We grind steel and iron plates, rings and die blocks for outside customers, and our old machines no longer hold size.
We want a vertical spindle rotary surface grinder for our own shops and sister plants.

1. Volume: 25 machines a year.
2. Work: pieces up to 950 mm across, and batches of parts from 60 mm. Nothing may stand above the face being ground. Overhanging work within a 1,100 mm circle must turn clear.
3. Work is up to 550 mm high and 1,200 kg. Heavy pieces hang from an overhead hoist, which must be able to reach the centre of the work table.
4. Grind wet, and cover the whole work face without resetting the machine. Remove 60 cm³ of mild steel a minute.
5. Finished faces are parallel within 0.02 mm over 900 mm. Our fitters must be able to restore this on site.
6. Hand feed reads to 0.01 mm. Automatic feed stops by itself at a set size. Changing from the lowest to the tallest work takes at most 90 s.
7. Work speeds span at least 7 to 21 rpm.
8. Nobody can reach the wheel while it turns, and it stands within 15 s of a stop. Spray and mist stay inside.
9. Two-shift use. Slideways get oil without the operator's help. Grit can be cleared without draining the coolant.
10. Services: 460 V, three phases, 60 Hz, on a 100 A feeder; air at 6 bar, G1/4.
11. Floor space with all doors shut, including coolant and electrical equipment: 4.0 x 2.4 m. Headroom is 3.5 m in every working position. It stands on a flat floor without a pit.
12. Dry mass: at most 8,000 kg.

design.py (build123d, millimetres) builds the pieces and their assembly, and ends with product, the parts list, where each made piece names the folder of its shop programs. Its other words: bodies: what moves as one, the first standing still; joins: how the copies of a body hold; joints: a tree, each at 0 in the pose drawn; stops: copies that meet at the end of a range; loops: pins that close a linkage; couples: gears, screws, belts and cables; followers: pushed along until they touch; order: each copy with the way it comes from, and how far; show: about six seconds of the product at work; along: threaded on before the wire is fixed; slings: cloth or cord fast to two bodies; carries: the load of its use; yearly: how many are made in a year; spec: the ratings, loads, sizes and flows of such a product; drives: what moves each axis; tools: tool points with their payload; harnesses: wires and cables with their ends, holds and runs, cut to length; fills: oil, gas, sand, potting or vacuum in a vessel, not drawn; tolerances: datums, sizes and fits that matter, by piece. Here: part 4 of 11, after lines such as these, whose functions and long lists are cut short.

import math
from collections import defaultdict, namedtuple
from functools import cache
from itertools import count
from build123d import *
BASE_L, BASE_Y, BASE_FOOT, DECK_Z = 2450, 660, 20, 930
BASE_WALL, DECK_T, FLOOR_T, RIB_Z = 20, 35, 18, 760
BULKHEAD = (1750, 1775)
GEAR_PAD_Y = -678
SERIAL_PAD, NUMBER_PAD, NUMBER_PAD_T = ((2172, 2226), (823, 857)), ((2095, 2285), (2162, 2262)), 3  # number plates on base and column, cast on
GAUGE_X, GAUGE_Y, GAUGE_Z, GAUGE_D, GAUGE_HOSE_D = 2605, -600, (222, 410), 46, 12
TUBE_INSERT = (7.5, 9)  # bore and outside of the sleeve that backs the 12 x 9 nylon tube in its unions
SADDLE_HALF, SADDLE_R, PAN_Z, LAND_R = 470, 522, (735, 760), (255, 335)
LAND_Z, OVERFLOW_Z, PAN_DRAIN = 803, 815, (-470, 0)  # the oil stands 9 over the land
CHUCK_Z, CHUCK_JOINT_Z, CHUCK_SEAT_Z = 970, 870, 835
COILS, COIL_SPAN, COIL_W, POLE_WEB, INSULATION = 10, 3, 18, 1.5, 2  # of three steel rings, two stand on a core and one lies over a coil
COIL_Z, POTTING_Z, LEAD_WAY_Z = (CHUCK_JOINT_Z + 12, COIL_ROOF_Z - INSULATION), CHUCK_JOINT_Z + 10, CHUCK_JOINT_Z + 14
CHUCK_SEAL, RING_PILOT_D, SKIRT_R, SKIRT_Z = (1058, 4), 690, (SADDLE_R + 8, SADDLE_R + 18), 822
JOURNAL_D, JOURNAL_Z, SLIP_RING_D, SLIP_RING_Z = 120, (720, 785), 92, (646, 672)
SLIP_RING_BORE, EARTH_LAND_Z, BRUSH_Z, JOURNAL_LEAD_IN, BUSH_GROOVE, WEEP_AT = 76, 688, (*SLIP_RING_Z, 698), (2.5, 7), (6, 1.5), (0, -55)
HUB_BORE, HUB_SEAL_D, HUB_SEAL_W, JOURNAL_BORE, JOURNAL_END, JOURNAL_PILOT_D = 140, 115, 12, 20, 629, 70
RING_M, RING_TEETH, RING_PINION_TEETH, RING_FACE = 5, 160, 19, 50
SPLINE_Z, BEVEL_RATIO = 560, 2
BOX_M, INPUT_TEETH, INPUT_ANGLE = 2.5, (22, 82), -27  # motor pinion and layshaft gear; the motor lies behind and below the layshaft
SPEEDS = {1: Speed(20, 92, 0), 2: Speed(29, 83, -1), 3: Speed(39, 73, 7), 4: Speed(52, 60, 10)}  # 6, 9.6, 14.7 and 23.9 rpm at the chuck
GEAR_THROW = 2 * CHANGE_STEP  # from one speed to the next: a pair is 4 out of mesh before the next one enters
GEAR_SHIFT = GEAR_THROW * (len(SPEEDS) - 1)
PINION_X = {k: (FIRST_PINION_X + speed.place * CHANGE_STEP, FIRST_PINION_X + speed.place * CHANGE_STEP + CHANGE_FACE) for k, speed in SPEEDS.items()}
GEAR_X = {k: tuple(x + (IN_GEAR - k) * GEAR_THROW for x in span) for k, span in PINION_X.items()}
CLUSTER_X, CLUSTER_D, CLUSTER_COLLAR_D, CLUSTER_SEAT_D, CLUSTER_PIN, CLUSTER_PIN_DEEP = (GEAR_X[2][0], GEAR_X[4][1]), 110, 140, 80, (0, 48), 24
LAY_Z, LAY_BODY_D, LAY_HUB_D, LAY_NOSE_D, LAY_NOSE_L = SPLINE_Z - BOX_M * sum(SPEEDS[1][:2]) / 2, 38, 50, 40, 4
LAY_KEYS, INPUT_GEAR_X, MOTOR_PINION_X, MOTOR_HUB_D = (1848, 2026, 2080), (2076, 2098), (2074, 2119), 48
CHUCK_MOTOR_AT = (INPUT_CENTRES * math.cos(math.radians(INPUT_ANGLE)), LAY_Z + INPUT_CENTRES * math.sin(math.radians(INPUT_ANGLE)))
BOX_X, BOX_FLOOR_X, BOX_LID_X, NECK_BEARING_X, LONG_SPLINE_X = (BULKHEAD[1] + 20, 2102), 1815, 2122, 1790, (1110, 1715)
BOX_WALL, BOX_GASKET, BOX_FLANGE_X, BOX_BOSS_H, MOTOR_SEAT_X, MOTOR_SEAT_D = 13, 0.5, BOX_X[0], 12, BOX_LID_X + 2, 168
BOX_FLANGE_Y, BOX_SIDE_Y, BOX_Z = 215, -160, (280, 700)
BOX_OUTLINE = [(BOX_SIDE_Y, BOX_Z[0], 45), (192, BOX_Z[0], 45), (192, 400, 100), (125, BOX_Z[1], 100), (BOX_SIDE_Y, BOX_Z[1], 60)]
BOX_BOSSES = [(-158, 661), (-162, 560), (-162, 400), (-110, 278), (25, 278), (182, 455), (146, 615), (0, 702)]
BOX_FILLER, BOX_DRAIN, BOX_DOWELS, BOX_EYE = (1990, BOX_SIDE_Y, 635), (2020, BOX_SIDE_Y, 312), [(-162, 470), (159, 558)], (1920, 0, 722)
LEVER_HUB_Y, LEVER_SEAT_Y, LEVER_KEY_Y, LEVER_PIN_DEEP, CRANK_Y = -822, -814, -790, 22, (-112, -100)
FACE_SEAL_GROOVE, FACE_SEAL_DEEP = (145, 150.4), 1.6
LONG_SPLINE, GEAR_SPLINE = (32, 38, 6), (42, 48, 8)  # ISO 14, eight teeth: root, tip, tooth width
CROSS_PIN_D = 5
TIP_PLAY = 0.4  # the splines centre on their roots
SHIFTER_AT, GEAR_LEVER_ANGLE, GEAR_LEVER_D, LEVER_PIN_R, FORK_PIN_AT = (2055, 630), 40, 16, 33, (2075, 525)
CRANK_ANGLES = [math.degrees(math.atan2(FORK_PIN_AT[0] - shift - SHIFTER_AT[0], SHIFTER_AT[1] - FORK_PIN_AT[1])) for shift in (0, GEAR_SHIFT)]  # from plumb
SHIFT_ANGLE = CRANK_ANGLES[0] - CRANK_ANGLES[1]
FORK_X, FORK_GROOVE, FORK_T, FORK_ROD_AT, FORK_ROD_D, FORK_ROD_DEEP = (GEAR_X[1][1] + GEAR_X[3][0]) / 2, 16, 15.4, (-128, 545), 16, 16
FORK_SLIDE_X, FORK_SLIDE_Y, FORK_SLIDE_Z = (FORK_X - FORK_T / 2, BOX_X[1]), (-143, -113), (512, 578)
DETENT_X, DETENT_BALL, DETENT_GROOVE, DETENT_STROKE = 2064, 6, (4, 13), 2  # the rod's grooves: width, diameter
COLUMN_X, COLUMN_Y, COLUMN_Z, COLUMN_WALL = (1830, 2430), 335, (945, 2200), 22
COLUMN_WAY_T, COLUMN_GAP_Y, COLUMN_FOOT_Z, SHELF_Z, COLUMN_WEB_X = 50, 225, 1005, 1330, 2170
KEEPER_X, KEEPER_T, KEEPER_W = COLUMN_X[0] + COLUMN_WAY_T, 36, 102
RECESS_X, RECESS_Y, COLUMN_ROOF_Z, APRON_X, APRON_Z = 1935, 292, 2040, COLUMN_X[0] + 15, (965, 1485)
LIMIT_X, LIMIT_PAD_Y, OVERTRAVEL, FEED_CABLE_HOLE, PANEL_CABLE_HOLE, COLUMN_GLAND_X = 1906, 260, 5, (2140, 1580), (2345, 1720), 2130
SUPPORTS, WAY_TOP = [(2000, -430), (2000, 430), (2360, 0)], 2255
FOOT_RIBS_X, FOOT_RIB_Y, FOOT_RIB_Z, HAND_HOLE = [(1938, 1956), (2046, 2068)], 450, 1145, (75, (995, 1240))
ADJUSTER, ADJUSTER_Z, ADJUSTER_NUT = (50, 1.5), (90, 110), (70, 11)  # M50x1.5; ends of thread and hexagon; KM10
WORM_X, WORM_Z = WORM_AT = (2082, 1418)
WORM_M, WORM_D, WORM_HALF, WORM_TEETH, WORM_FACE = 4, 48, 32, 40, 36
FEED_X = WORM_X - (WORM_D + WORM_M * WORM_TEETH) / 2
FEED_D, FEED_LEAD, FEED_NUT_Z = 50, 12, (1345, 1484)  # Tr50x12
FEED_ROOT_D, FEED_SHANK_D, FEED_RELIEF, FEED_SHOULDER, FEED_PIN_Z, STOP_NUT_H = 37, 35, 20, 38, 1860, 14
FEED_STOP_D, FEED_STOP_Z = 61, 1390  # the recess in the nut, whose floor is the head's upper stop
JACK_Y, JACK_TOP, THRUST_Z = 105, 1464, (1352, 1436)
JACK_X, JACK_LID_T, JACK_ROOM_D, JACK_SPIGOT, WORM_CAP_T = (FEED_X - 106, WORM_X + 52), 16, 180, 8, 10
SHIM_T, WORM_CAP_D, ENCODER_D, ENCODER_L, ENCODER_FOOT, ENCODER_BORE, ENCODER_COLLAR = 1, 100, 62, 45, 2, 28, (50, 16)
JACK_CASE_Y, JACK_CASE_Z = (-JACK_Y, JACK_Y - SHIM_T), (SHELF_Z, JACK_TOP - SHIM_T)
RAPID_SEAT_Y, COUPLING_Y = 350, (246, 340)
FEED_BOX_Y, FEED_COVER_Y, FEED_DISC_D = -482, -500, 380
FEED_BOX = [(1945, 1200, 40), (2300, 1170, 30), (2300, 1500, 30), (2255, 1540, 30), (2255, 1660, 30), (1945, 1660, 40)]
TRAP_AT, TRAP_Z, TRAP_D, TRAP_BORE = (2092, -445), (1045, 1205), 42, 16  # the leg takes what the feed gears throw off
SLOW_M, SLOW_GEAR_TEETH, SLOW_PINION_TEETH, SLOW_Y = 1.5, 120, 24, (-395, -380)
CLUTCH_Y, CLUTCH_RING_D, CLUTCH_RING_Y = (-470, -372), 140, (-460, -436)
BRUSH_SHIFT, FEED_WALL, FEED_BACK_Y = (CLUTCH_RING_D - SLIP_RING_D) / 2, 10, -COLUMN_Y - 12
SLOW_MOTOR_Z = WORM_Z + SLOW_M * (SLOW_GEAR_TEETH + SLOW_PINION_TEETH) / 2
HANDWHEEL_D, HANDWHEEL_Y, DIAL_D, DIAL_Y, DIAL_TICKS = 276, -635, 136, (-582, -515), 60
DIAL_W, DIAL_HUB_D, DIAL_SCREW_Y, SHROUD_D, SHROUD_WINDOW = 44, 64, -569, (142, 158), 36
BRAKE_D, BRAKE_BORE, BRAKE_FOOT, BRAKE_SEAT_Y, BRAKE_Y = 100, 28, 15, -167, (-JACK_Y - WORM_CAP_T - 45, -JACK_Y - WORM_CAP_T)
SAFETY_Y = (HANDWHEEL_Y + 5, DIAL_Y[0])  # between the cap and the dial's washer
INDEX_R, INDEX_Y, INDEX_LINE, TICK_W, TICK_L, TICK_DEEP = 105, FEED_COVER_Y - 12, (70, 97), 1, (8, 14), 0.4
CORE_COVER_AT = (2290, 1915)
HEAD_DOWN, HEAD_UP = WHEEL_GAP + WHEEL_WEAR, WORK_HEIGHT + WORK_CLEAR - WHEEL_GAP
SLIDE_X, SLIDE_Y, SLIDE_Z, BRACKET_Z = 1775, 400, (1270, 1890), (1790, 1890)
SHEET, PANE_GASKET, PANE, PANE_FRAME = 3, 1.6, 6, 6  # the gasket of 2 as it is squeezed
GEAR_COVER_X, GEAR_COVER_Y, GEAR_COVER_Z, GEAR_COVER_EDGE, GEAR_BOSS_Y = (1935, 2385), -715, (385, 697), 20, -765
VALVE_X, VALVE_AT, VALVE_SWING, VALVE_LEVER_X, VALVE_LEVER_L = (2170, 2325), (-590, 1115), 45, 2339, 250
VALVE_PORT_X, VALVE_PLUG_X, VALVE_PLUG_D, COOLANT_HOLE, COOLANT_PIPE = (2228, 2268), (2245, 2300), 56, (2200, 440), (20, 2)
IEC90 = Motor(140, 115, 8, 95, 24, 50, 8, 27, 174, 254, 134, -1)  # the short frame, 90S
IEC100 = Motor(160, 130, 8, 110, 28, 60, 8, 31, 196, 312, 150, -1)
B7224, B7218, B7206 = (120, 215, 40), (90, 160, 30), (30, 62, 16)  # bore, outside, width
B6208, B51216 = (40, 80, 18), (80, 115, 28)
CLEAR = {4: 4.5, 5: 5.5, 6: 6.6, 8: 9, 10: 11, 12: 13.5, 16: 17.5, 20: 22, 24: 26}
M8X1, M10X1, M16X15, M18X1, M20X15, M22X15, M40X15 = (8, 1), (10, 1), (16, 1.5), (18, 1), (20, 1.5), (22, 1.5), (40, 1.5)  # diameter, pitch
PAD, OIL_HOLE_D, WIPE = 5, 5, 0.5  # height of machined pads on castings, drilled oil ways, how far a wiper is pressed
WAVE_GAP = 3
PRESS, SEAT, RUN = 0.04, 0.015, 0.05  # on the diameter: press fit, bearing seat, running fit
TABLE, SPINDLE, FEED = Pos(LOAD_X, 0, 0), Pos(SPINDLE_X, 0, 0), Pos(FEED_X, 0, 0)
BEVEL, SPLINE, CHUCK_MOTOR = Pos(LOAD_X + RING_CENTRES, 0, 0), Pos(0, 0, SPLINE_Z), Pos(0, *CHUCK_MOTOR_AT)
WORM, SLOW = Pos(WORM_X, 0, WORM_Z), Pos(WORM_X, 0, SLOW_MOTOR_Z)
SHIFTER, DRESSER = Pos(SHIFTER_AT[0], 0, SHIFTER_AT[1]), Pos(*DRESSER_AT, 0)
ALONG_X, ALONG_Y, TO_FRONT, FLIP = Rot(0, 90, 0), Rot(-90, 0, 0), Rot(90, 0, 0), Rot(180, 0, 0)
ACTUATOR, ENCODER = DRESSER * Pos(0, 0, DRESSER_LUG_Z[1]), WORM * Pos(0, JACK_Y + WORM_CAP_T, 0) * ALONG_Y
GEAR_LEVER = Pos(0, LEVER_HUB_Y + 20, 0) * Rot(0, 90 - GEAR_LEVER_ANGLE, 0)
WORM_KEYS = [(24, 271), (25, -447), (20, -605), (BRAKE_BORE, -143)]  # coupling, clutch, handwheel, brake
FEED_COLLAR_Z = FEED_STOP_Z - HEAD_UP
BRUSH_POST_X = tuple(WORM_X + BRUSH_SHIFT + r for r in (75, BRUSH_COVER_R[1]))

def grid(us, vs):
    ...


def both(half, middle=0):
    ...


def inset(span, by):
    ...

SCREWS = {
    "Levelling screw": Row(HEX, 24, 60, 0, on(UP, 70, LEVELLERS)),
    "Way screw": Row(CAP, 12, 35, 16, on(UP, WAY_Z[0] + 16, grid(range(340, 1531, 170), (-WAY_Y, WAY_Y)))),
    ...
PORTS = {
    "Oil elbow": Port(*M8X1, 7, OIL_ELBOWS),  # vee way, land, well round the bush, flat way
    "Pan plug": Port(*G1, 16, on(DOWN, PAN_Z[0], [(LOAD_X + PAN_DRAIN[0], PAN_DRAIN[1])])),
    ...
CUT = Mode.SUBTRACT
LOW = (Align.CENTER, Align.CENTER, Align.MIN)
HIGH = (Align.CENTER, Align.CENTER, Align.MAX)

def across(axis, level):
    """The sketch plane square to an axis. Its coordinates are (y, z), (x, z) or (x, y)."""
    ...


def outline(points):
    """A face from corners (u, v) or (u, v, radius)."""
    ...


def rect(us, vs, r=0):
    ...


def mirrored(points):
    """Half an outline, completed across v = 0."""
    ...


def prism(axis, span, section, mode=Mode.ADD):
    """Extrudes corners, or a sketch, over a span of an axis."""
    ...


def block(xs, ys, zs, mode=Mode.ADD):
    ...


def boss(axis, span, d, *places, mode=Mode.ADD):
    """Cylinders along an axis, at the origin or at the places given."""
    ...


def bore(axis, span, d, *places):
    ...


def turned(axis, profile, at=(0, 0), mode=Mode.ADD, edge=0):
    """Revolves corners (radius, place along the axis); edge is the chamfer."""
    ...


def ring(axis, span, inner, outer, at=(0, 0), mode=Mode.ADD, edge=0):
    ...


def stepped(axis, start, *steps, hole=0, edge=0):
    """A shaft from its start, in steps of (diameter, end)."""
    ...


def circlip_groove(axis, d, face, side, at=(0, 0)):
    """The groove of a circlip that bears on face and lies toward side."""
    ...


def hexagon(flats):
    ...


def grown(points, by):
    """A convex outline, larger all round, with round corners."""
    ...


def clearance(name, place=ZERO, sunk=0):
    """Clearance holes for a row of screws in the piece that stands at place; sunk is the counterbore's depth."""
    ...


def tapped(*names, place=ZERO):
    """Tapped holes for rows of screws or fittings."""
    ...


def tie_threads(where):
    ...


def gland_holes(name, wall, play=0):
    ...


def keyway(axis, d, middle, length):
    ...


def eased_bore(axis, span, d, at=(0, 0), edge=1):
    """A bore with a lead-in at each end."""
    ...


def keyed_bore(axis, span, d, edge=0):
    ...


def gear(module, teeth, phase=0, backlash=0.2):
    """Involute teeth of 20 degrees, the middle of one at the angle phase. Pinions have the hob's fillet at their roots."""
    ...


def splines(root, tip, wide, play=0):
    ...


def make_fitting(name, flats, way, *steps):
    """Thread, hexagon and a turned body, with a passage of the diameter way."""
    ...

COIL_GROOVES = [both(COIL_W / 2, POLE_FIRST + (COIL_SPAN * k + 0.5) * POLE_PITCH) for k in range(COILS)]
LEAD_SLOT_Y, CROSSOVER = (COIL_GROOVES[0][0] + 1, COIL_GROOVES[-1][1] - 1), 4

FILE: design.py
def make_chuck_winding():
    """Ten coils from one length of wire, each wound against its neighbours, so that the cores between them are north and south by turns"""
    with BuildPart() as winding:
        for span in COIL_GROOVES:
            turned("Z", rect(inset(span, INSULATION), COIL_Z))
        block(both(CROSSOVER / 2), inset(LEAD_SLOT_Y, COIL_W / 2), (COIL_Z[1] - CROSSOVER, COIL_Z[1]))  # the sleeved wire crosses over along the lead way
    return winding.part


RING_SEAT_Z, RING_PILOT_R = CHUCK_SEAT_Z + 3, RING_PILOT_D / 2 - 0.08


def make_chuck_plate():
    """Seals the coils, runs on the saddle's land under oil, centres the ring gear, and sheds coolant from its skirt."""
    with BuildPart() as plate:
        turned("Z", [(JOURNAL_PILOT_D / 2, CHUCK_JOINT_Z), (SKIRT_R[1], CHUCK_JOINT_Z), (SKIRT_R[1], SKIRT_Z), (SKIRT_R[0], SKIRT_Z), (SKIRT_R[0], RING_SEAT_Z),
                     (RING_PILOT_R, RING_SEAT_Z), (RING_PILOT_R, CHUCK_SEAT_Z), (LAND_R[1], CHUCK_SEAT_Z), (LAND_R[1], LAND_Z), (LAND_R[0], LAND_Z),
                     (LAND_R[0], CHUCK_SEAT_Z), (JOURNAL_PILOT_D / 2, CHUCK_SEAT_Z)])
        clearance("Chuck screw", TABLE, sunk=16)
        tapped("Ring gear screw", "Journal screw", place=TABLE)
    return plate.part


def make_ring_gear():
    face = (CHUCK_SEAT_Z - RING_FACE, RING_SEAT_Z)
    with BuildPart() as wheel:
        prism("Z", face, gear(RING_M, RING_TEETH))
        eased_bore("Z", face, RING_PILOT_D, edge=0.5)
        clearance("Ring gear screw", TABLE, sunk=12)
    return wheel.part


def make_chuck_journal():
    with BuildPart() as journal:
        stepped("Z", JOURNAL_END, (50, EARTH_LAND_Z), (SLIP_RING_BORE + PRESS, JOURNAL_Z[0]), (HUB_SEAL_D, JOURNAL_Z[0] + HUB_SEAL_W + 4),
                (JOURNAL_D - 2 * RUN, CHUCK_SEAT_Z - 20), (200, CHUCK_SEAT_Z), (JOURNAL_PILOT_D - RUN, CHUCK_SEAT_Z + 15), hole=JOURNAL_BORE, edge=1.5)
        r, foot = HUB_SEAL_D / 2, JOURNAL_Z[0]
        turned("Z", [(r - JOURNAL_LEAD_IN[0], foot), (r, foot), (r, foot + JOURNAL_LEAD_IN[1])], mode=CUT)  # opens the seal's lip
        clearance("Journal screw", TABLE, sunk=11)
    return journal.part


def make_slip_ring_sleeve():
    with BuildPart() as sleeve:
        ring("Z", (JOURNAL_END + 2, EARTH_LAND_Z), 50 + RUN, SLIP_RING_BORE - RUN, edge=0.5)
        for side, z in zip((-1, 1), SLIP_RING_Z):  # a lead lies in each groove, and is soldered to the inside of its ring
            prism("X", (side * 32, side * 40), rect(both(4), (JOURNAL_END - 6, z + 4), 3.9), CUT)
    return sleeve.part


def make_slip_ring():  # two sit on the sleeve; the third is pressed on the bare journal, and earths the turning chuck
    with BuildPart() as slip:
        ring("Z", both(8), SLIP_RING_BORE, SLIP_RING_D, edge=0.5)
    return slip.part


# ======== Chuck gearbox ========
def gear_case_section(by=0, lugs=False):
    """The case round both shafts and the motor's pinion; by makes it smaller."""
    with BuildSketch() as section:
        add(grown(BOX_OUTLINE, -by) if by else outline(BOX_OUTLINE))
        if lugs:
            with Locations(*BOX_BOSSES, *BOX_DOWELS):
                Circle(15)
    return section.sketch


BOX_JOINT_X, BOX_PORTS, BOX_PORT_D, BOX_PORT_L = BOX_X[1] - BOX_GASKET, (BOX_FILLER, BOX_DRAIN), 16, 26
LAY_X, LAY_RELIEF_D, LAY_END_PLAY, EYE_THREAD = (BOX_FLOOR_X - B7206[2], BOX_X[1] + B7206[2]), 52, 0.05, (12, 26)  # the gasket is chosen to give this play


def gear_case_casting():
    shaft = (0, SPLINE_Z)
    with BuildPart() as case:
        prism("X", (BOX_X[0], BOX_JOINT_X), gear_case_section())
        prism("X", (BOX_X[1] - 38, BOX_JOINT_X), gear_case_section(lugs=True))
        prism("X", (BULKHEAD[1], BOX_FLANGE_X), rect(both(BOX_FLANGE_Y), both(65, SPLINE_Z), 20))
        boss("X", BULKHEAD, 90 - RUN, shaft)
        boss("X", (BOX_X[0] - BOX_BOSS_H, BOX_X[0]), B7206[1] + 22, (0, LAY_Z))
        boss("Z", (BOX_Z[1], BOX_EYE[2]), 32, BOX_EYE[:2])
        prism("X", (BOX_FLOOR_X, BOX_X[1]), gear_case_section(BOX_WALL), CUT)
        boss("Y", (BOX_SIDE_Y, CRANK_Y[0] - 3), 54, SHIFTER_AT)
        for x, y, z in BOX_PORTS:
            boss("Y", (y, y + BOX_PORT_L), 38, (x, z))
        turned("X", [(0, BULKHEAD[0]), (26, BULKHEAD[0]), (26, BULKHEAD[0] + 18), (35, BULKHEAD[1]), (35, BOX_FLOOR_X), (0, BOX_FLOOR_X)], shaft, CUT)
    return case.part


def make_gear_case():
    shaft = (0, SPLINE_Z)
    with BuildPart() as case:
        add(gear_case_casting())
        bore("X", (BULKHEAD[0], BULKHEAD[0] + 10), 62, shaft)
        bore("X", (NECK_BEARING_X, BOX_FLOOR_X), B6208[1], shaft)
        circlip_groove("X", B6208[1], NECK_BEARING_X + B6208[2], 1, shaft)
        bore("X", (LAY_X[0], BOX_FLOOR_X), B7206[1], (0, LAY_Z))
        bore("X", (LAY_X[0] - 1, BOX_FLOOR_X), LAY_RELIEF_D, (0, LAY_Z))
        bore("X", (BOX_FLOOR_X - FORK_ROD_DEEP, BOX_FLOOR_X), FORK_ROD_D, FORK_ROD_AT)
        bore("Y", (BOX_SIDE_Y, CRANK_Y[0]), 20, SHIFTER_AT)
        bore("Y", (BOX_SIDE_Y, BOX_SIDE_Y + 7), 35, SHIFTER_AT)
        for x, y, z in BOX_PORTS:
            bore("Y", (y, y + BOX_PORT_L), BOX_PORT_D, (x, z))
        bore("X", (BOX_JOINT_X - 18, BOX_JOINT_X), 8, *BOX_DOWELS)
        bore("Z", (BOX_EYE[2] - EYE_THREAD[1], BOX_EYE[2]), EYE_THREAD[0], BOX_EYE[:2])  # M12, for an eye bolt
        clearance("Gear case screw")
        tapped("Gear lid screw", "Gear oil filler", "Gear oil union")
    return case.part


def make_gear_oil_gauge():
    """A stand cup at the base's end, at which the gear case is filled, read and drained."""
    (foot, top), reach, r, nose = [z - BOX_DRAIN[2] for z in GAUGE_Z], GAUGE_X - BASE_L, GAUGE_D / 2, -BASE_WALL - UNION_H
    with BuildPart() as gauge:
        add(make_fitting("Gear oil gauge", 24, 10, (21, reach)))
        ring("Z", (nose, -BASE_WALL), TUBE_INSERT[0], 18)
        bore("Z", (nose, nose + UNION_GRIP), GAUGE_HOSE_D)
        ring("Z", (nose, nose + UNION_GRIP), *TUBE_INSERT)
        turned("X", [(0, foot), (r, foot, 6), (r, top - 16), (r + 2, top - 16), (r + 2, top, 4), (0, top)], (0, reach))
        bore("X", (foot + 6, top - 4), GAUGE_D - 6, (0, reach))
        bore("Z", (0, reach), 10)
    return gauge.part


def make_gear_oil_union():
    with BuildPart() as union:
        add(make_fitting("Gear oil union", 24, TUBE_INSERT[0], (20, UNION_H)))
        bore("Z", (UNION_H - UNION_GRIP, UNION_H), GAUGE_HOSE_D)
        ring("Z", (UNION_H - UNION_GRIP, UNION_H), *TUBE_INSERT)
    return union.part


def make_gear_case_gasket():
    face = (BOX_JOINT_X, BOX_X[1])
    with BuildPart() as gasket:
        prism("X", face, gear_case_section(lugs=True))
        prism("X", face, gear_case_section(BOX_WALL), CUT)
        bore("X", face, CLEAR[8], *BOX_BOSSES, *BOX_DOWELS)
    return gasket.part


def gear_lid_casting():
    with BuildPart() as lid:
        prism("X", (BOX_X[1], BOX_LID_X), gear_case_section(lugs=True))
        for d, at in ((B6208[1], (0, SPLINE_Z)), (B7206[1], (0, LAY_Z)), (FORK_ROD_D, FORK_ROD_AT)):
            boss("X", (BOX_LID_X, BOX_LID_X + BOX_BOSS_H), d + 22, at)
        boss("X", (BOX_LID_X, MOTOR_SEAT_X), MOTOR_SEAT_D, CHUCK_MOTOR_AT)
        bore("X", (BOX_X[1], MOTOR_SEAT_X), 76, CHUCK_MOTOR_AT)
    return lid.part


LID_SEATS = [(SPLINE_Z, B6208[1], B6208[2] + 1, 68), (LAY_Z, B7206[1], B7206[2] + LAY_END_PLAY, LAY_RELIEF_D)]  # height, bore H7, depth, relief


def make_gear_case_lid():
    joint = BOX_X[1]
    with BuildPart() as lid:
        add(gear_lid_casting())
        for z, d, deep, relief in LID_SEATS:
            bore("X", (joint, joint + deep), d, (0, z))
            bore("X", (joint, joint + deep + 1), relief, (0, z))
        bore("X", (joint, joint + FORK_ROD_DEEP), FORK_ROD_D, FORK_ROD_AT)
        bore("X", (MOTOR_SEAT_X - 4, MOTOR_SEAT_X), IEC100.spigot, CHUCK_MOTOR_AT)  # IEC 100 B14
        ring("X", (MOTOR_SEAT_X - FACE_SEAL_DEEP, MOTOR_SEAT_X), *FACE_SEAL_GROOVE, CHUCK_MOTOR_AT, CUT)  # the O-ring seals the screws' holes too
        bore("X", (joint, BOX_LID_X), 8, *BOX_DOWELS)
        clearance("Gear lid screw")
        clearance("Chuck motor screw", sunk=12)
    return lid.part


SPLINE_RELIEF, GEAR_COLLAR_X, GEAR_HUB_X = 12, CLUSTER_X[0] - GEAR_SHIFT, BOX_X[1]
SPLINED = [(LONG_SPLINE, LONG_SPLINE_X), (GEAR_SPLINE, (GEAR_COLLAR_X + SPLINE_RELIEF, GEAR_HUB_X))]


def splined_blank():
    play = 2 * RUN
    with BuildPart() as shaft:
        stepped("X", LONG_SPLINE_X[0], (LONG_SPLINE[1] - TIP_PLAY, LONG_SPLINE_X[1]), (LONG_SPLINE[0] - play, LONG_SPLINE_X[1] + SPLINE_RELIEF),
                (B6208[0] - RUN, NECK_BEARING_X), (B6208[0] + SEAT, NECK_BEARING_X + B6208[2]), (GEAR_SPLINE[1], GEAR_COLLAR_X),
                (GEAR_SPLINE[0] - play, GEAR_COLLAR_X + SPLINE_RELIEF), (GEAR_SPLINE[1] - TIP_PLAY, GEAR_HUB_X), (B6208[0] + SEAT, BOX_X[1] + B6208[2]), edge=0.5)
        circlip_groove("X", B6208[0], NECK_BEARING_X, -1)
    return shaft.part


def make_splined_shaft():
    with BuildPart() as shaft:
        add(splined_blank())
        for size, span in SPLINED:
            prism("X", span, Face(Wire.make_circle(size[1])) - splines(*size, play=2 * RUN), CUT)
    return shaft.part


Rim = namedtuple("Rim", "teeth phase span")
Spur = namedtuple("Spur", "rims bore hubs")  # hubs: (diameter, span); they space the gears along their shaft
LAY_NOSE_X = BOX_FLOOR_X + LAY_NOSE_L
GEAR_RIMS = {k: Rim(speed.gear, 270, GEAR_X[k]) for k, speed in SPEEDS.items()}
PINION_RIMS = {k: Rim(speed.pinion, 90 + 180 / speed.pinion, PINION_X[k]) for k, speed in SPEEDS.items()}
SLIDING_GEAR = Spur([GEAR_RIMS[k] for k in (2, 1, 3)], GEAR_SPLINE[0], [
    (CLUSTER_D, (GEAR_X[2][1], GEAR_X[1][0])), (CLUSTER_COLLAR_D, (GEAR_X[1][1], GEAR_X[3][0])), (CLUSTER_SEAT_D + PRESS, (GEAR_X[3][1], CLUSTER_X[1]))])
FOURTH_GEAR = Spur([GEAR_RIMS[4]], CLUSTER_SEAT_D, [(CLUSTER_COLLAR_D, (GEAR_X[3][1], GEAR_X[4][0]))])
SECOND_PINION = Spur([PINION_RIMS[2]], B7206[0], [(LAY_NOSE_D, (BOX_FLOOR_X, LAY_NOSE_X)), (LAY_HUB_D, (LAY_NOSE_X, PINION_X[1][0]))])
TWIN_PINION = Spur([PINION_RIMS[3], PINION_RIMS[4]], B7206[0], [(LAY_HUB_D, (PINION_X[3][0], INPUT_GEAR_X[0]))])
INPUT_GEAR = Spur([Rim(INPUT_TEETH[1], INPUT_ANGLE, INPUT_GEAR_X)], B7206[0], [(LAY_NOSE_D, (INPUT_GEAR_X[1], BOX_X[1]))])
MOTOR_PINION = Spur([Rim(INPUT_TEETH[0], INPUT_ANGLE + 180 + 180 / INPUT_TEETH[0], inset(INPUT_GEAR_X, -2))], IEC100.shaft, [(MOTOR_HUB_D, MOTOR_PINION_X)])


def gear_body(size):
    """Speeds are changed with the chuck at rest."""
    with BuildPart() as body:
        for rim in size.rims:
            prism("X", rim.span, gear(BOX_M, rim.teeth, rim.phase))
        for d, span in size.hubs:
            boss("X", span, d)
    return body.part


def keyed_gear(size):
    ends = [x for *_, span in size.rims + size.hubs for x in span]
    with BuildPart() as wheel:
        add(gear_body(size))
        keyed_bore("X", (min(ends), max(ends)), size.bore, edge=1)
    return wheel.part


def make_sliding_gear():  # the gears of the three lower speeds
    with BuildPart() as cluster:
        add(gear_body(SLIDING_GEAR))
        chamfer(cluster.edges().sort_by(Axis.X)[-1], 0.5)
        eased_bore("X", CLUSTER_X, SLIDING_GEAR.bore, edge=0.5)
        prism("X", CLUSTER_X, splines(*GEAR_SPLINE), CUT)
        ring("X", both(FORK_GROOVE / 2, FORK_X), CLUSTER_D, CLUSTER_COLLAR_D + 2, mode=CUT)  # for the fork
        bore("X", (GEAR_X[3][1] - CLUSTER_PIN_DEEP, GEAR_X[3][1]), CROSS_PIN_D, CLUSTER_PIN)
    return cluster.part


def make_fourth_gear():  # too close to the third for a hob, so pressed on and pinned
    length = (GEAR_X[3][1], CLUSTER_X[1])
    with BuildPart() as wheel:
        add(gear_body(FOURTH_GEAR))
        eased_bore("X", length, FOURTH_GEAR.bore, edge=1)
        bore("X", length, CROSS_PIN_D, CLUSTER_PIN)
    return wheel.part


def make_second_pinion():
    return keyed_gear(SECOND_PINION)


def make_twin_pinion():  # for the third and the fourth speed
    return keyed_gear(TWIN_PINION)


def make_input_gear():
    return keyed_gear(INPUT_GEAR)


def make_motor_pinion():
    with BuildPart() as pinion:
        add(keyed_gear(MOTOR_PINION))
        tapped("Motor pinion screw", place=CHUCK_MOTOR)
    return pinion.part


def make_layshaft():  # the lowest speed's pinion is cut on it
    first, seat = PINION_RIMS[1], B7206[0] + SEAT
    with BuildPart() as shaft:
        stepped("X", LAY_X[0], (seat, sum(first.span) / 2), (LAY_BODY_D, PINION_X[3][0]), (seat, LAY_X[1]), edge=1)
        prism("X", first.span, gear(BOX_M, first.teeth, first.phase))
        for middle in LAY_KEYS:
            keyway("X", B7206[0], middle, 40)
    return shaft.part


FORK_R, PRONG_R, FORK_PIN_DEEP = CLUSTER_D / 2 + 3, CLUSTER_COLLAR_D / 2 + 4, 20
FORK = [(FORK_SLIDE_Y[1], FORK_SLIDE_Z[0]), (-FORK_R, SPLINE_Z - PRONG_R, 30), (15, SPLINE_Z - PRONG_R, 6), (15, SPLINE_Z - FORK_R, 6),
        (-FORK_R, SPLINE_Z - FORK_R, FORK_R), (-FORK_R, SPLINE_Z + FORK_R, FORK_R), (15, SPLINE_Z + FORK_R, 6), (15, SPLINE_Z + PRONG_R, 6),
        (-FORK_R, SPLINE_Z + PRONG_R, 30), (FORK_SLIDE_Y[1], FORK_SLIDE_Z[1])]


def fork_casting():  # its hub runs on the rod, and carries crank pin and detent
    with BuildPart() as fork:
        prism("X", both(FORK_T / 2, FORK_X), FORK)
        block(FORK_SLIDE_X, FORK_SLIDE_Y, FORK_SLIDE_Z)
    return fork.part


def make_shifter_fork():
    with BuildPart() as fork:
        add(fork_casting())
        bore("X", FORK_SLIDE_X, FORK_ROD_D, FORK_ROD_AT)
        bore("Y", (FORK_SLIDE_Y[1] - FORK_PIN_DEEP, FORK_SLIDE_Y[1]), 8, FORK_PIN_AT)
        bore("Z", (FORK_ROD_AT[1], FORK_SLIDE_Z[1]), PORTS["Detent plunger"].d, (DETENT_X, FORK_ROD_AT[0]))  # M10
    return fork.part


DETENTS_X = [DETENT_X - k * GEAR_THROW for k in range(len(SPEEDS))]


def make_fork_rod():  # a groove for each speed
    with BuildPart() as rod:
        stepped("X", BOX_FLOOR_X - FORK_ROD_DEEP, (FORK_ROD_D - RUN, BOX_X[1] + FORK_ROD_DEEP - 0.5), edge=1)
        for x in DETENTS_X:
            ring("X", both(DETENT_GROOVE[0] / 2, x), DETENT_GROOVE[1], FORK_ROD_D, mode=CUT)
    return rod.part


def make_detent_plunger():
    """The threaded case of a ball plunger; its rolled lip keeps the ball in."""
    port, r = PORTS["Detent plunger"], DETENT_BALL / 2
    centre = r - DETENT_STROKE - port.length
    with BuildPart() as case:
        stepped("Z", -port.length, (port.d, 0), edge=0.8)
        bore("Z", (centre, centre + DETENT_STROKE + r), DETENT_BALL + RUN)
        turned("Z", [(0, centre), (r + RUN / 2, centre), (r + RUN / 2, centre - 0.4), (r - 0.15, -port.length), (0, -port.length)], mode=CUT)
        prism("Z", (-4, 0), hexagon(port.d / 2), CUT)
    return case.part


def make_detent_ball():
    with BuildPart() as ball:
        Sphere(DETENT_BALL / 2)
    return ball.part


CRANK_SLOT, CRANK_W, CRANK_R = 8 + 2 * RUN, 26, (98, 144)  # the slot's root and the arm's tip
CRANK_ARM = mirrored([(50, CRANK_W / 2, 20), (CRANK_R[1], CRANK_W / 2, 3), (CRANK_R[1], CRANK_SLOT / 2, 1), (CRANK_R[0], CRANK_SLOT / 2, CRANK_SLOT / 2)])
CRANK = [(20, 20, 12), (20, -20, 20), *[(*tuple(Vector(u, v).rotate(Axis.Z, CRANK_ANGLES[0] - 90))[:2], r) for u, v, r in CRANK_ARM[1:]], (-20, -20, 20), (-20, 20, 12)]


def make_shifter_crank():
    with BuildPart() as crank:
        prism("Y", CRANK_Y, CRANK)
        bore("Y", CRANK_Y, 20)
        bore("X", both(20), CROSS_PIN_D, (sum(CRANK_Y) / 2, 0))
    return crank.part


def make_shifter_shaft():
    with BuildPart() as shaft:
        stepped("Y", LEVER_SEAT_Y, (20 - RUN, CRANK_Y[1]), edge=1)
        circlip_groove("Y", 20, GEAR_COVER_Y + 5, 1)
        keyway("Y", 20, LEVER_KEY_Y, 32)
        bore("X", both(20), CROSS_PIN_D, (sum(CRANK_Y) / 2, 0))
        tapped("Lever screw", place=SHIFTER)
    return shaft.part


def gear_cover_casting():
    with BuildPart() as cover:
        prism("Y", (GEAR_COVER_Y, GEAR_PAD_Y), rect(GEAR_COVER_X, GEAR_COVER_Z, 16))
        fillet(cover.edges().group_by(Axis.Y)[0], 6)
        boss("Y", (GEAR_BOSS_Y, GEAR_COVER_Y), 100, SHIFTER_AT)
        for wall, mode in ((0, Mode.ADD), (10, CUT)):  # a low hollow pyramid that rises to the boss
            foot = rect(inset(GEAR_COVER_X, 32 + wall), inset(GEAR_COVER_Z, 32 + wall))
            crown = rect(both(36 - wall, SHIFTER_AT[0]), both(30 - wall, SHIFTER_AT[1]))
            loft([across("Y", GEAR_COVER_Y + wall) * outline(foot), across("Y", GEAR_BOSS_Y + 15 + wall) * outline(crown)], ruled=True, mode=mode)
        prism("Y", (GEAR_COVER_Y + wall, GEAR_PAD_Y), foot, CUT)
        boss("Y", (GEAR_BOSS_Y, GEAR_COVER_Y + 5), 56, SHIFTER_AT)
        boss("Y", (GEAR_BOSS_Y, GEAR_BOSS_Y + LEVER_PIN_DEEP + 12), 20, (SHIFTER_AT[0] + LEVER_PIN_R, SHIFTER_AT[1]))  # behind the stop pin
    return cover.part


def make_gear_cover():
    with BuildPart() as cover:
        add(gear_cover_casting())
        bore("Y", (GEAR_BOSS_Y, GEAR_COVER_Y + 5), 20, SHIFTER_AT)
        bore("Y", (GEAR_BOSS_Y, GEAR_BOSS_Y + LEVER_PIN_DEEP + 2), 8, (SHIFTER_AT[0] + LEVER_PIN_R, SHIFTER_AT[1]))
        clearance("Gear cover screw", sunk=10)
    return cover.part


HUB_BACK_Y, HUB_R, LEVER_FOOT = GEAR_BOSS_Y - WAVE_GAP, 44, (15, 17, 42)  # floor of the hole, end of the lever, spot face


def lever_hub_blank():
    with BuildPart() as hub:
        turned("Y", [(14, LEVER_HUB_Y), (HUB_R, LEVER_HUB_Y, 8), (HUB_R, HUB_BACK_Y), (10, HUB_BACK_Y), (10, LEVER_SEAT_Y), (14, LEVER_SEAT_Y)], edge=0.5)
    return hub.part


def make_lever_hub():
    with BuildPart() as hub:
        add(lever_hub_blank())
        keyed_bore("Y", (LEVER_SEAT_Y, HUB_BACK_Y), 20)
        for d, floor in ((GEAR_LEVER_D, LEVER_FOOT[0]), (GEAR_LEVER_D + 4, LEVER_FOOT[2])):
            with Locations(GEAR_LEVER * Pos(0, 0, floor)):
                Cylinder(d / 2, HUB_R, align=LOW, mode=CUT)
        with BuildSketch(across("Y", HUB_BACK_Y)):  # the stop pin runs in here
            SlotArc(Edge.make_circle(LEVER_PIN_R, start_angle=0, end_angle=SHIFT_ANGLE), 8 + 2 * RUN)
        extrude(amount=10, mode=CUT)
    return hub.part


def make_gear_lever():
    end, r = LEVER_FOOT[1], (GEAR_LEVER_D + PRESS) / 2
    with BuildPart() as lever:
        turned("Z", [(0, end), (r, end), (r, 160), (12, 170), (9, 325, 6), (0, 325)], edge=1)
    return lever.part


# ======== Column and feed ========
def column_casting():
    """The column with its machined faces, before it is bored and drilled."""
    face, back = COLUMN_X
    inner, way_back, web, roof, toe = COLUMN_Y - COLUMN_WALL, KEEPER_X + 5, COLUMN_WEB_X, COLUMN_ROOF_Z, FOOT_RIBS_X[0][0]
    with BuildPart() as column:
        prism("Z", COLUMN_Z, mirrored([(APRON_X, -COLUMN_GAP_Y), (face, -COLUMN_GAP_Y), (face, -COLUMN_Y), (KEEPER_X, -COLUMN_Y),
                                       (KEEPER_X, -RECESS_Y), (RECESS_X, -RECESS_Y, 8), (RECESS_X, -COLUMN_Y, 8), (back, -COLUMN_Y, 18)]))
        for side in (-1, 1):  # cheeks beside the air duct
            prism("Y", (side * inner, side * COLUMN_Y), [(2080, COLUMN_Z[1]), (2080, 2292, 10), (2270, 2292), (back - 18, 2335, 10), (back - 18, COLUMN_Z[1])])
        prism("Y", (-COLUMN_Y - NUMBER_PAD_T, -COLUMN_Y), rect(*NUMBER_PAD, 3))
        for x, y in SUPPORTS[:2]:  # feet
            side = math.copysign(1, y)
            prism("Z", (COLUMN_Z[0], COLUMN_FOOT_Z), [(toe, side * inner), (toe, y + side * 55, 30), (x + 75, y + side * 55, 35), (x + 160, side * inner)])
            for rib in FOOT_RIBS_X:
                prism("X", rib, [(side * COLUMN_Y, COLUMN_FOOT_Z), (side * FOOT_RIB_Y, COLUMN_FOOT_Z), (side * FOOT_RIB_Y, COLUMN_FOOT_Z + 25, 15), (side * COLUMN_Y, FOOT_RIB_Z)])
        room = [(way_back, -267), (1960, -267), (1960, -inner, 8), (web, -inner, 15)]  # behind the ways
        prism("Z", (SHELF_Z - PAD, COLUMN_Z[1]), mirrored([(face, -COLUMN_GAP_Y), (way_back, -COLUMN_GAP_Y), *room]), CUT)
        prism("Z", (SHELF_Z - PAD, SHELF_Z), rect(JACK_X, both(JACK_Y), 10))  # seat of the jack
        prism("Z", (COLUMN_Z[0], SHELF_Z - 38), mirrored([(APRON_X + COLUMN_WALL, -COLUMN_GAP_Y + 10), (way_back, -COLUMN_GAP_Y), *room]), CUT)
        block(FOOT_RIBS_X[1], both(inner), (COLUMN_Z[0], SHELF_Z - 38))  # a cross wall ties the front feet together
        prism("X", FOOT_RIBS_X[1], rect(both(HAND_HOLE[0]), HAND_HOLE[1], 30), CUT)
        for side in (-1, 1):  # the ways run on above the walls
            block((face, KEEPER_X), (side * COLUMN_GAP_Y, side * COLUMN_Y), (COLUMN_Z[1], WAY_TOP))
        prism("Z", (COLUMN_FOOT_Z, roof - COLUMN_WALL), rect(inset((web, back), COLUMN_WALL), both(inner), 15), CUT)
        block((web - 20, back), both(inner), (roof, COLUMN_Z[1]), CUT)  # the duct sinks in here
        with Locations(*PORTS["Head sensor"].seats):
            Box(44, 44, 8, align=HIGH)
        bore("Z", (SHELF_Z - 38, SHELF_Z), 90, (FEED_X, 0))
        bore("X", (face, way_back), 220, (0, 1100))
        bore("X", (web, web + COLUMN_WALL), 200, (0, 1150), (0, 1750))  # core holes
        prism("X", (back - COLUMN_WALL, back), rect(both(120), (COLUMN_FOOT_Z, 1330), 25), CUT)
        boss("Y", (COLUMN_Y, RAPID_SEAT_Y), 160, WORM_AT)
        bore("Y", (inner, RAPID_SEAT_Y), IEC90.spigot - 10, WORM_AT)
        bore("Y", (-COLUMN_Y, -inner), 80, (WORM_X, SLOW_MOTOR_Z))
        bore("Y", (-COLUMN_Y, -inner), 105, WORM_AT)
        bore("Y", both(COLUMN_Y), 105, CORE_COVER_AT)  # a lifting bar passes here
        bore("Y", (-COLUMN_Y, -inner), 36, (VALVE_PORT_X[0], VALVE_AT[1]), PANEL_CABLE_HOLE)
    return column.part


COLUMN_THREADS = ("Jack screw", "Feed box screw", "Column cover screw", "Core cover screw", "Apron screw", "Head sensor", "Hose cleat screw", "Back guard screw")


def make_column():
    with BuildPart() as column:
        add(column_casting())
        bore("Y", (COLUMN_Y - COLUMN_WALL, RAPID_SEAT_Y), IEC90.spigot, WORM_AT)  # IEC 90 B14
        bore("Y", (-COLUMN_Y, COLUMN_WALL - COLUMN_Y), 24, FEED_CABLE_HOLE)
        bore("Z", (COLUMN_Z[0], COLUMN_FOOT_Z), ADJUSTER[0], *SUPPORTS)
        clearance("Rapid motor screw")
        gland_holes("Column gland", COLUMN_WALL)  # M40x1.5
        tapped(*COLUMN_THREADS)
        tie_threads("column")
    return column.part


def make_column_adjuster():  # its bolt clamps it to the deck, and its lock nut clamps the column's foot on its thread
    with BuildPart() as sleeve:
        boss("Z", (0, ADJUSTER_Z[0]), ADJUSTER[0])
        prism("Z", ADJUSTER_Z, hexagon(55))
        bore("Z", (0, ADJUSTER_Z[1]), CLEAR[24])
    return sleeve.part


def make_column_cover():
    with BuildPart() as cover:
        prism("X", (COLUMN_X[1], COLUMN_X[1] + SHEET), rect(both(160), (985, 1350), 20))
        clearance("Column cover screw")
    return cover.part


def make_splash_apron():  # keeps coolant from the jack
    with BuildPart() as apron:
        prism("X", (APRON_X - SHEET, APRON_X), rect(both(COLUMN_GAP_Y - 4), APRON_Z, 6))
        bore("X", (APRON_X - SHEET, APRON_X), 20, (0, WORM_Z))  # for the grease gun
        clearance("Apron screw")
    return apron.part


def make_core_cover():
    with BuildPart() as cover:
        turned("Y", [(0, -COLUMN_Y), (82, -COLUMN_Y), (82, -COLUMN_Y - 12, 4), (0, -COLUMN_Y - 12)], CORE_COVER_AT)
        clearance("Core cover screw", sunk=7)
    return cover.part


def make_jack_case():  # packed with grease
    nut = (FEED_X, 0)
    with BuildPart() as case:
        prism("Z", JACK_CASE_Z, rect(JACK_X, JACK_CASE_Y, 10))
        bore("Z", (SHELF_Z, JACK_TOP), B51216[0], nut)
        bore("Z", (THRUST_Z[0], JACK_TOP), B51216[1], nut)
        bore("Z", (THRUST_Z[0] + B51216[2] / 2, JACK_TOP), JACK_ROOM_D, nut)
        bore("Y", both(JACK_Y), B7206[1], WORM_AT)
        clearance("Jack screw")
        tapped("Worm cap screw", "Brake screw", "Grease nipple")
        bore("X", (JACK_X[0], FEED_X), OIL_HOLE_D, (0, WORM_Z))
    return case.part


def make_jack_lid():  # its boss is the head's lower stop
    nut, spigot = (FEED_X, 0), (JACK_TOP - JACK_SPIGOT, JACK_TOP)
    with BuildPart() as lid:
        prism("Z", (JACK_TOP, JACK_TOP + JACK_LID_T), rect(JACK_X, both(JACK_Y), 10))
        boss("Z", spigot, JACK_ROOM_D - RUN, nut)
        boss("Z", (JACK_TOP, BRACKET_Z[0] - HEAD_DOWN), 140, nut)
        bore("Z", spigot, B51216[1], nut)
        bore("Z", (JACK_TOP, BRACKET_Z[0]), B51216[0], nut)
        clearance("Jack screw")
    return lid.part

def make_worm_cap():  # takes a seal 30 x 38 x 6
    with BuildPart() as cap:
        turned("Z", [(19, WORM_CAP_T), (50, WORM_CAP_T), (50, 0), (26, 0), (26, 2), (15.5, 2), (15.5, WORM_CAP_T - 6), (19, WORM_CAP_T - 6)], edge=0.5)
        clearance("Worm cap screw", WORM * Pos(0, JACK_Y, 0) * ALONG_Y)
    return cap.part


def make_worm_shim():  # ground at assembly, until the worm's bearings have 0.01 to 0.03 of end play
    with BuildPart() as shim:
        ring("Y", (JACK_CASE_Y[1], JACK_Y), B7206[1] + 1, WORM_CAP_D, WORM_AT)
        block(JACK_X, both(JACK_Y), (JACK_CASE_Z[1], JACK_TOP + JACK_LID_T), CUT)  # a flat, under the lid
        clearance("Worm cap screw")
    return shim.part


def make_jack_shim():  # ground at assembly, until the lid nips the thrust bearings by 0.02
    level = (JACK_CASE_Z[1], JACK_TOP)
    with BuildPart() as shim:
        prism("Z", level, rect(JACK_X, JACK_CASE_Y, 10))
        bore("Z", level, JACK_ROOM_D + 1, (FEED_X, 0))
        clearance("Jack screw")
    return shim.part


def make_feed_encoder():  # counts the worm's turns over the head's whole travel
    with BuildPart() as encoder:
        stepped("Z", 0, (IEC90.spigot - 1, ENCODER_FOOT), (ENCODER_D, ENCODER_L), hole=36 + RUN)
        boss("Y", (-ENCODER_D / 2 - 8, 2 - ENCODER_D / 2), 12, (0, ENCODER_L - 15))
        clearance("Worm cap screw", ENCODER)
    return encoder.part


def make_encoder_hub():
    with BuildPart() as hub:
        stepped("Z", 8, (36, ENCODER_L + 0.1), (ENCODER_COLLAR[0], ENCODER_L + ENCODER_COLLAR[1]), hole=ENCODER_BORE)
        with Locations(ENCODER.inverse() * SCREWS["Encoder screw"].seats[0]):
            Cylinder(SCREWS["Encoder screw"].d / 2, ENCODER_BORE, mode=CUT)
    return hub.part


FEED_NUT_STEPS = [(B51216[0] - RUN, THRUST_Z[0] + B51216[2] - 10), (B51216[0] + SEAT, THRUST_Z[0] + B51216[2]), (104, WORM_Z - WORM_FACE / 2),
                  (B51216[0], THRUST_Z[1]), (B51216[0] + SEAT, THRUST_Z[1] + 10), (B51216[0] - RUN, FEED_NUT_Z[1])]


def make_feed_nut():  # runs in the case and its lid, between the thrust bearings
    with BuildPart() as nut:
        stepped("Z", FEED_NUT_Z[0], *FEED_NUT_STEPS, edge=1)
        bore("Z", FEED_NUT_Z, FEED_D)
        bore("Z", (FEED_NUT_Z[0], FEED_STOP_Z), FEED_STOP_D)
        keyway("Z", B51216[0], WORM_Z, 32)
    return nut.part


WORM_CENTRES, WORM_WHEEL_D = WORM_X - FEED_X, WORM_M * (WORM_TEETH + 3)


def wheel_gap(h):
    """A tooth gap of the worm wheel at the height h over the worm's axis: the room that the thread sweeps as the two turn."""
    root = WORM_CENTRES - math.sqrt((WORM_D / 2 + 1.25 * WORM_M) ** 2 - h ** 2)

    def swept(r, turn, side):
        off = WORM_CENTRES - r * math.cos(turn)
        flank = side * (math.pi * WORM_M / 2 - worm_gap(math.hypot(off, h)) + 0.2) + WORM_M / 2 * math.atan2(h, off)
        return side * (turn - (r * math.sin(turn) - flank) / (WORM_M * WORM_TEETH / 2))

    def corner(r, side):
        widest = max(swept(r, math.acos(root / r) * k / 20, side) for k in range(-20, 21))
        return Vector(r, 0, WORM_Z + h).rotate(Axis.Z, side * math.degrees(widest))

    radii = [root + 0.1 + (WORM_WHEEL_D / 2 + 0.5 - root) * share for share in (0, 0.1, 0.3, 0.6, 1)]
    lead, trail = ([corner(r, side) for r in radii] for side in (1, -1))
    return Face(Wire([Edge.make_spline(trail), Edge.make_line(trail[-1], lead[-1]), Edge.make_spline(lead[::-1]), Edge.make_line(lead[0], trail[0])]))


def worm_wheel_blank():
    face = both(WORM_FACE / 2, WORM_Z)
    with BuildPart() as wheel:
        boss("Z", face, WORM_WHEEL_D)
        eased_bore("Z", face, B51216[0])
    return wheel.part


def make_worm_wheel():  # throated, so that its teeth bear on the worm along lines
    with BuildPart() as gap:
        loft([wheel_gap(k * (WORM_FACE + 1) / 6) for k in range(-3, 4)])
    with BuildPart() as wheel:
        add(worm_wheel_blank())
        with Locations((0, 0, WORM_Z)):
            Torus(WORM_CENTRES, WORM_D / 2 - WORM_M, mode=CUT)
        with PolarLocations(0, WORM_TEETH, 180 / WORM_TEETH):
            add(gap.part, mode=CUT)
        keyed_bore("Z", both(WORM_FACE / 2, WORM_Z), B51216[0], 1)
    return wheel.part


def worm_blank():
    """From the front: handwheel and dial, bush, clutch, brake, seal, bearing, worm, bearing, seal, coupling."""
    d, shoulder, seal = B7206[0], JACK_Y - B7206[2], JACK_Y + WORM_CAP_T + 5
    with BuildPart() as shaft:
        stepped("Y", SAFETY_Y[0], (20 - SEAT, DIAL_Y[1]), (25 - RUN, CLUTCH_Y[0]), (25 + PRESS, CLUTCH_Y[1] + 0.1), (BRAKE_BORE - RUN, BRAKE_SEAT_Y),
                (BRAKE_BORE + SEAT, -seal), (d + SEAT, -shoulder), (36, -WORM_HALF), (WORM_D + 2 * WORM_M, WORM_HALF), (36, shoulder), (d + SEAT, seal),
                (d - 2, COUPLING_Y[0]), (24 + PRESS, COUPLING_Y[0] + 50), edge=0.5)
    return shaft.part


def worm_gap(r):
    """Half the width of the worm's groove at a radius."""
    return math.pi * WORM_M / 4 + 0.1 + (r - WORM_D / 2) * math.tan(math.radians(20))


def make_worm_shaft():
    lead, root, out = math.pi * WORM_M, WORM_D / 2 - 1.25 * WORM_M, WORM_D / 2 + WORM_M + 0.5
    section = Plane.XZ * outline(mirrored([(root, -worm_gap(root)), (out, -worm_gap(out))]))
    groove = Solid.sweep(section, Wire([Edge.make_helix(lead, lead, WORM_D / 2)]), is_frenet=True)
    with BuildPart() as shaft:
        add(worm_blank())
        for k in range(-3, 4):
            add(ALONG_Y * Pos(0, 0, (k - 0.5) * lead) * groove, mode=CUT, clean=False)
        for d, y in WORM_KEYS:
            keyway("Y", d, y, 40 if d > 20 else 32)
        tapped("Handwheel screw", place=WORM)
    return shaft.part


def make_feed_brake():
    """Springs set it and end a rapid move within 2 mm; its coil frees the shaft for every kind of feed."""
    with BuildPart() as brake:
        ring("Y", BRAKE_Y, 44.2, BRAKE_D, edge=1)
        boss("Y", (BRAKE_Y[0] - 6, BRAKE_Y[0]), 10, (BRAKE_D / 2 - 8, 0))  # its leads leave here
        clearance("Brake screw", WORM, sunk=BRAKE_Y[1] - BRAKE_Y[0] - BRAKE_FOOT)
    return brake.part


def make_brake_hub():
    span = (BRAKE_Y[0], BRAKE_Y[1] - 5)
    with BuildPart() as hub:
        boss("Y", span, 44)
        keyed_bore("Y", span, BRAKE_BORE)
    return hub.part


def make_coupling():
    with BuildPart() as coupling:
        stepped("Y", COUPLING_Y[0], (55, COUPLING_Y[0] + 34), (48, COUPLING_Y[1] - 34), (55, COUPLING_Y[1]))
        keyed_bore("Y", COUPLING_Y, 24)
    return coupling.part


def make_feed_screw():  # the head rests on its shoulder, and a pin keeps it from turning
    under, top = BRACKET_Z
    with BuildPart() as screw:
        stepped("Z", FEED_COLLAR_Z - STOP_NUT_H, (FEED_SHANK_D, FEED_COLLAR_Z), (FEED_D, under), (FEED_ROOT_D - 0.5, under + FEED_RELIEF), (FEED_D, under + FEED_SHOULDER),
                (FEED_SHANK_D - RUN, top - 1), (FEED_SHANK_D, top + STOP_NUT_H + 2), edge=1)
        for z in (FEED_COLLAR_Z, top - 1):  # reliefs of the M35x1.5 threads
            ring("Z", (z - 3, z), FEED_SHANK_D - 2.4, FEED_SHANK_D, mode=CUT)
        bore("Y", both(FEED_D), 8, (0, FEED_PIN_Z))
    return screw.part


def feed_box_casting():
    depth, room = (FEED_BOX_Y, -COLUMN_Y), (FEED_BOX_Y, FEED_BACK_Y)
    with BuildPart() as case:
        prism("Y", depth, FEED_BOX)
        prism("Y", depth, rect((2030, 2205), (1640, 1860), 12))  # tower
        boss("Z", TRAP_Z, TRAP_D, TRAP_AT)
        boss("Z", (TRAP_Z[0], TRAP_Z[0] + 30), TRAP_D + 10, TRAP_AT)
        prism("Y", room, grown(FEED_BOX, -FEED_WALL), CUT)
        prism("Y", (FEED_BOX_Y + FEED_WALL, FEED_BACK_Y), rect((2040, 2195), (1630, 1850), 6), CUT)
        boss("Y", depth, 28, *[(s.position.X, s.position.Z) for s in SCREWS["Feed cover screw"].seats])
        prism("Y", (FEED_BOX_Y + 6, FEED_BACK_Y), rect(BRUSH_POST_X, both(20, WORM_Z), 4))  # for the clutch's brushes
        bore("Y", depth, 36, WORM_AT, (WORM_X, SLOW_MOTOR_Z))
    return case.part


def make_feed_box():
    with BuildPart() as case:
        add(feed_box_casting())
        bore("X", BRUSH_POST_X, M16X15[0], *grid(CLUTCH_RING_Y, [WORM_Z]))
        bore("Y", (FEED_BACK_Y, -COLUMN_Y), 24, FEED_CABLE_HOLE)
        clearance("Feed box screw")
        clearance("Slow motor screw")
        bore("Z", TRAP_Z, TRAP_BORE, TRAP_AT)
        tapped("Feed cover screw", "Tie screw", "Trap plug")
    return case.part


def feed_cover_casting():
    with BuildPart() as cover:
        prism("Y", (FEED_BOX_Y - 9, FEED_BOX_Y), FEED_BOX)
        boss("Y", (FEED_COVER_Y + 3, FEED_BOX_Y), 110, (2228, 1590))
        turned("Y", [(0, FEED_BOX_Y), (FEED_DISC_D / 2, FEED_BOX_Y), (FEED_DISC_D / 2, FEED_COVER_Y, 3), (INDEX_R, FEED_COVER_Y),
                     (INDEX_R, INDEX_Y, 4), (0, INDEX_Y)], WORM_AT)
        ring("Y", (DIAL_Y[0] + 3, INDEX_Y), *SHROUD_D, WORM_AT)  # keeps fingers from the dial, which is read and locked through the gap on top
        block(both(SHROUD_WINDOW / 2, WORM_X), (DIAL_Y[0], INDEX_Y), (WORM_Z, WORM_Z + INDEX_R), CUT)
        ring("Y", (FEED_COVER_Y - 14, FEED_COVER_Y + 3), 24, 48, (2222, 1596))  # blind bosses
        ring("Y", (FEED_COVER_Y - 14, FEED_COVER_Y), 24, 48, (2035, 1288))
    return cover.part


def make_feed_cover():
    with BuildPart() as cover:
        add(feed_cover_casting())
        bore("Y", (INDEX_Y, FEED_BOX_Y), 32, WORM_AT)
        with BuildSketch(across("Y", INDEX_Y)):  # the dial's index
            with Locations((WORM_X, WORM_Z + sum(INDEX_LINE) / 2)):
                SlotCenterToCenter(INDEX_LINE[1] - INDEX_LINE[0], 1, rotation=90)
        extrude(amount=-TICK_DEEP, mode=CUT)
        clearance("Feed cover screw", sunk=12)
    return cover.part


def make_slow_motor():
    with BuildPart() as motor:
        stepped("Y", -COLUMN_Y, (72, -275), (60, -190), hole=12.2)
        tapped("Slow motor screw", place=SLOW)
    return motor.part


def make_slow_motor_shaft():
    with BuildPart() as shaft:
        boss("Y", (SLOW_Y[0] - 2, -195), 12)
        block(both(6), (SLOW_Y[0] - 2, -360), (5, 6), CUT)
    return shaft.part


def make_slow_pinion():
    face = inset(SLOW_Y, -2)
    with BuildPart() as pinion:
        prism("Y", face, gear(SLOW_M, SLOW_PINION_TEETH, 270 + 180 / SLOW_PINION_TEETH, 0.1))
        bore("Y", face, 12 - PRESS)
        block(both(5), face, (5, 7))  # the flat in its bore
    return pinion.part


def make_slow_gear():
    with BuildPart() as wheel:
        prism("Y", SLOW_Y, gear(SLOW_M, SLOW_GEAR_TEETH, 90, 0.1))
        keyed_bore("Y", SLOW_Y, 40)
    return wheel.part
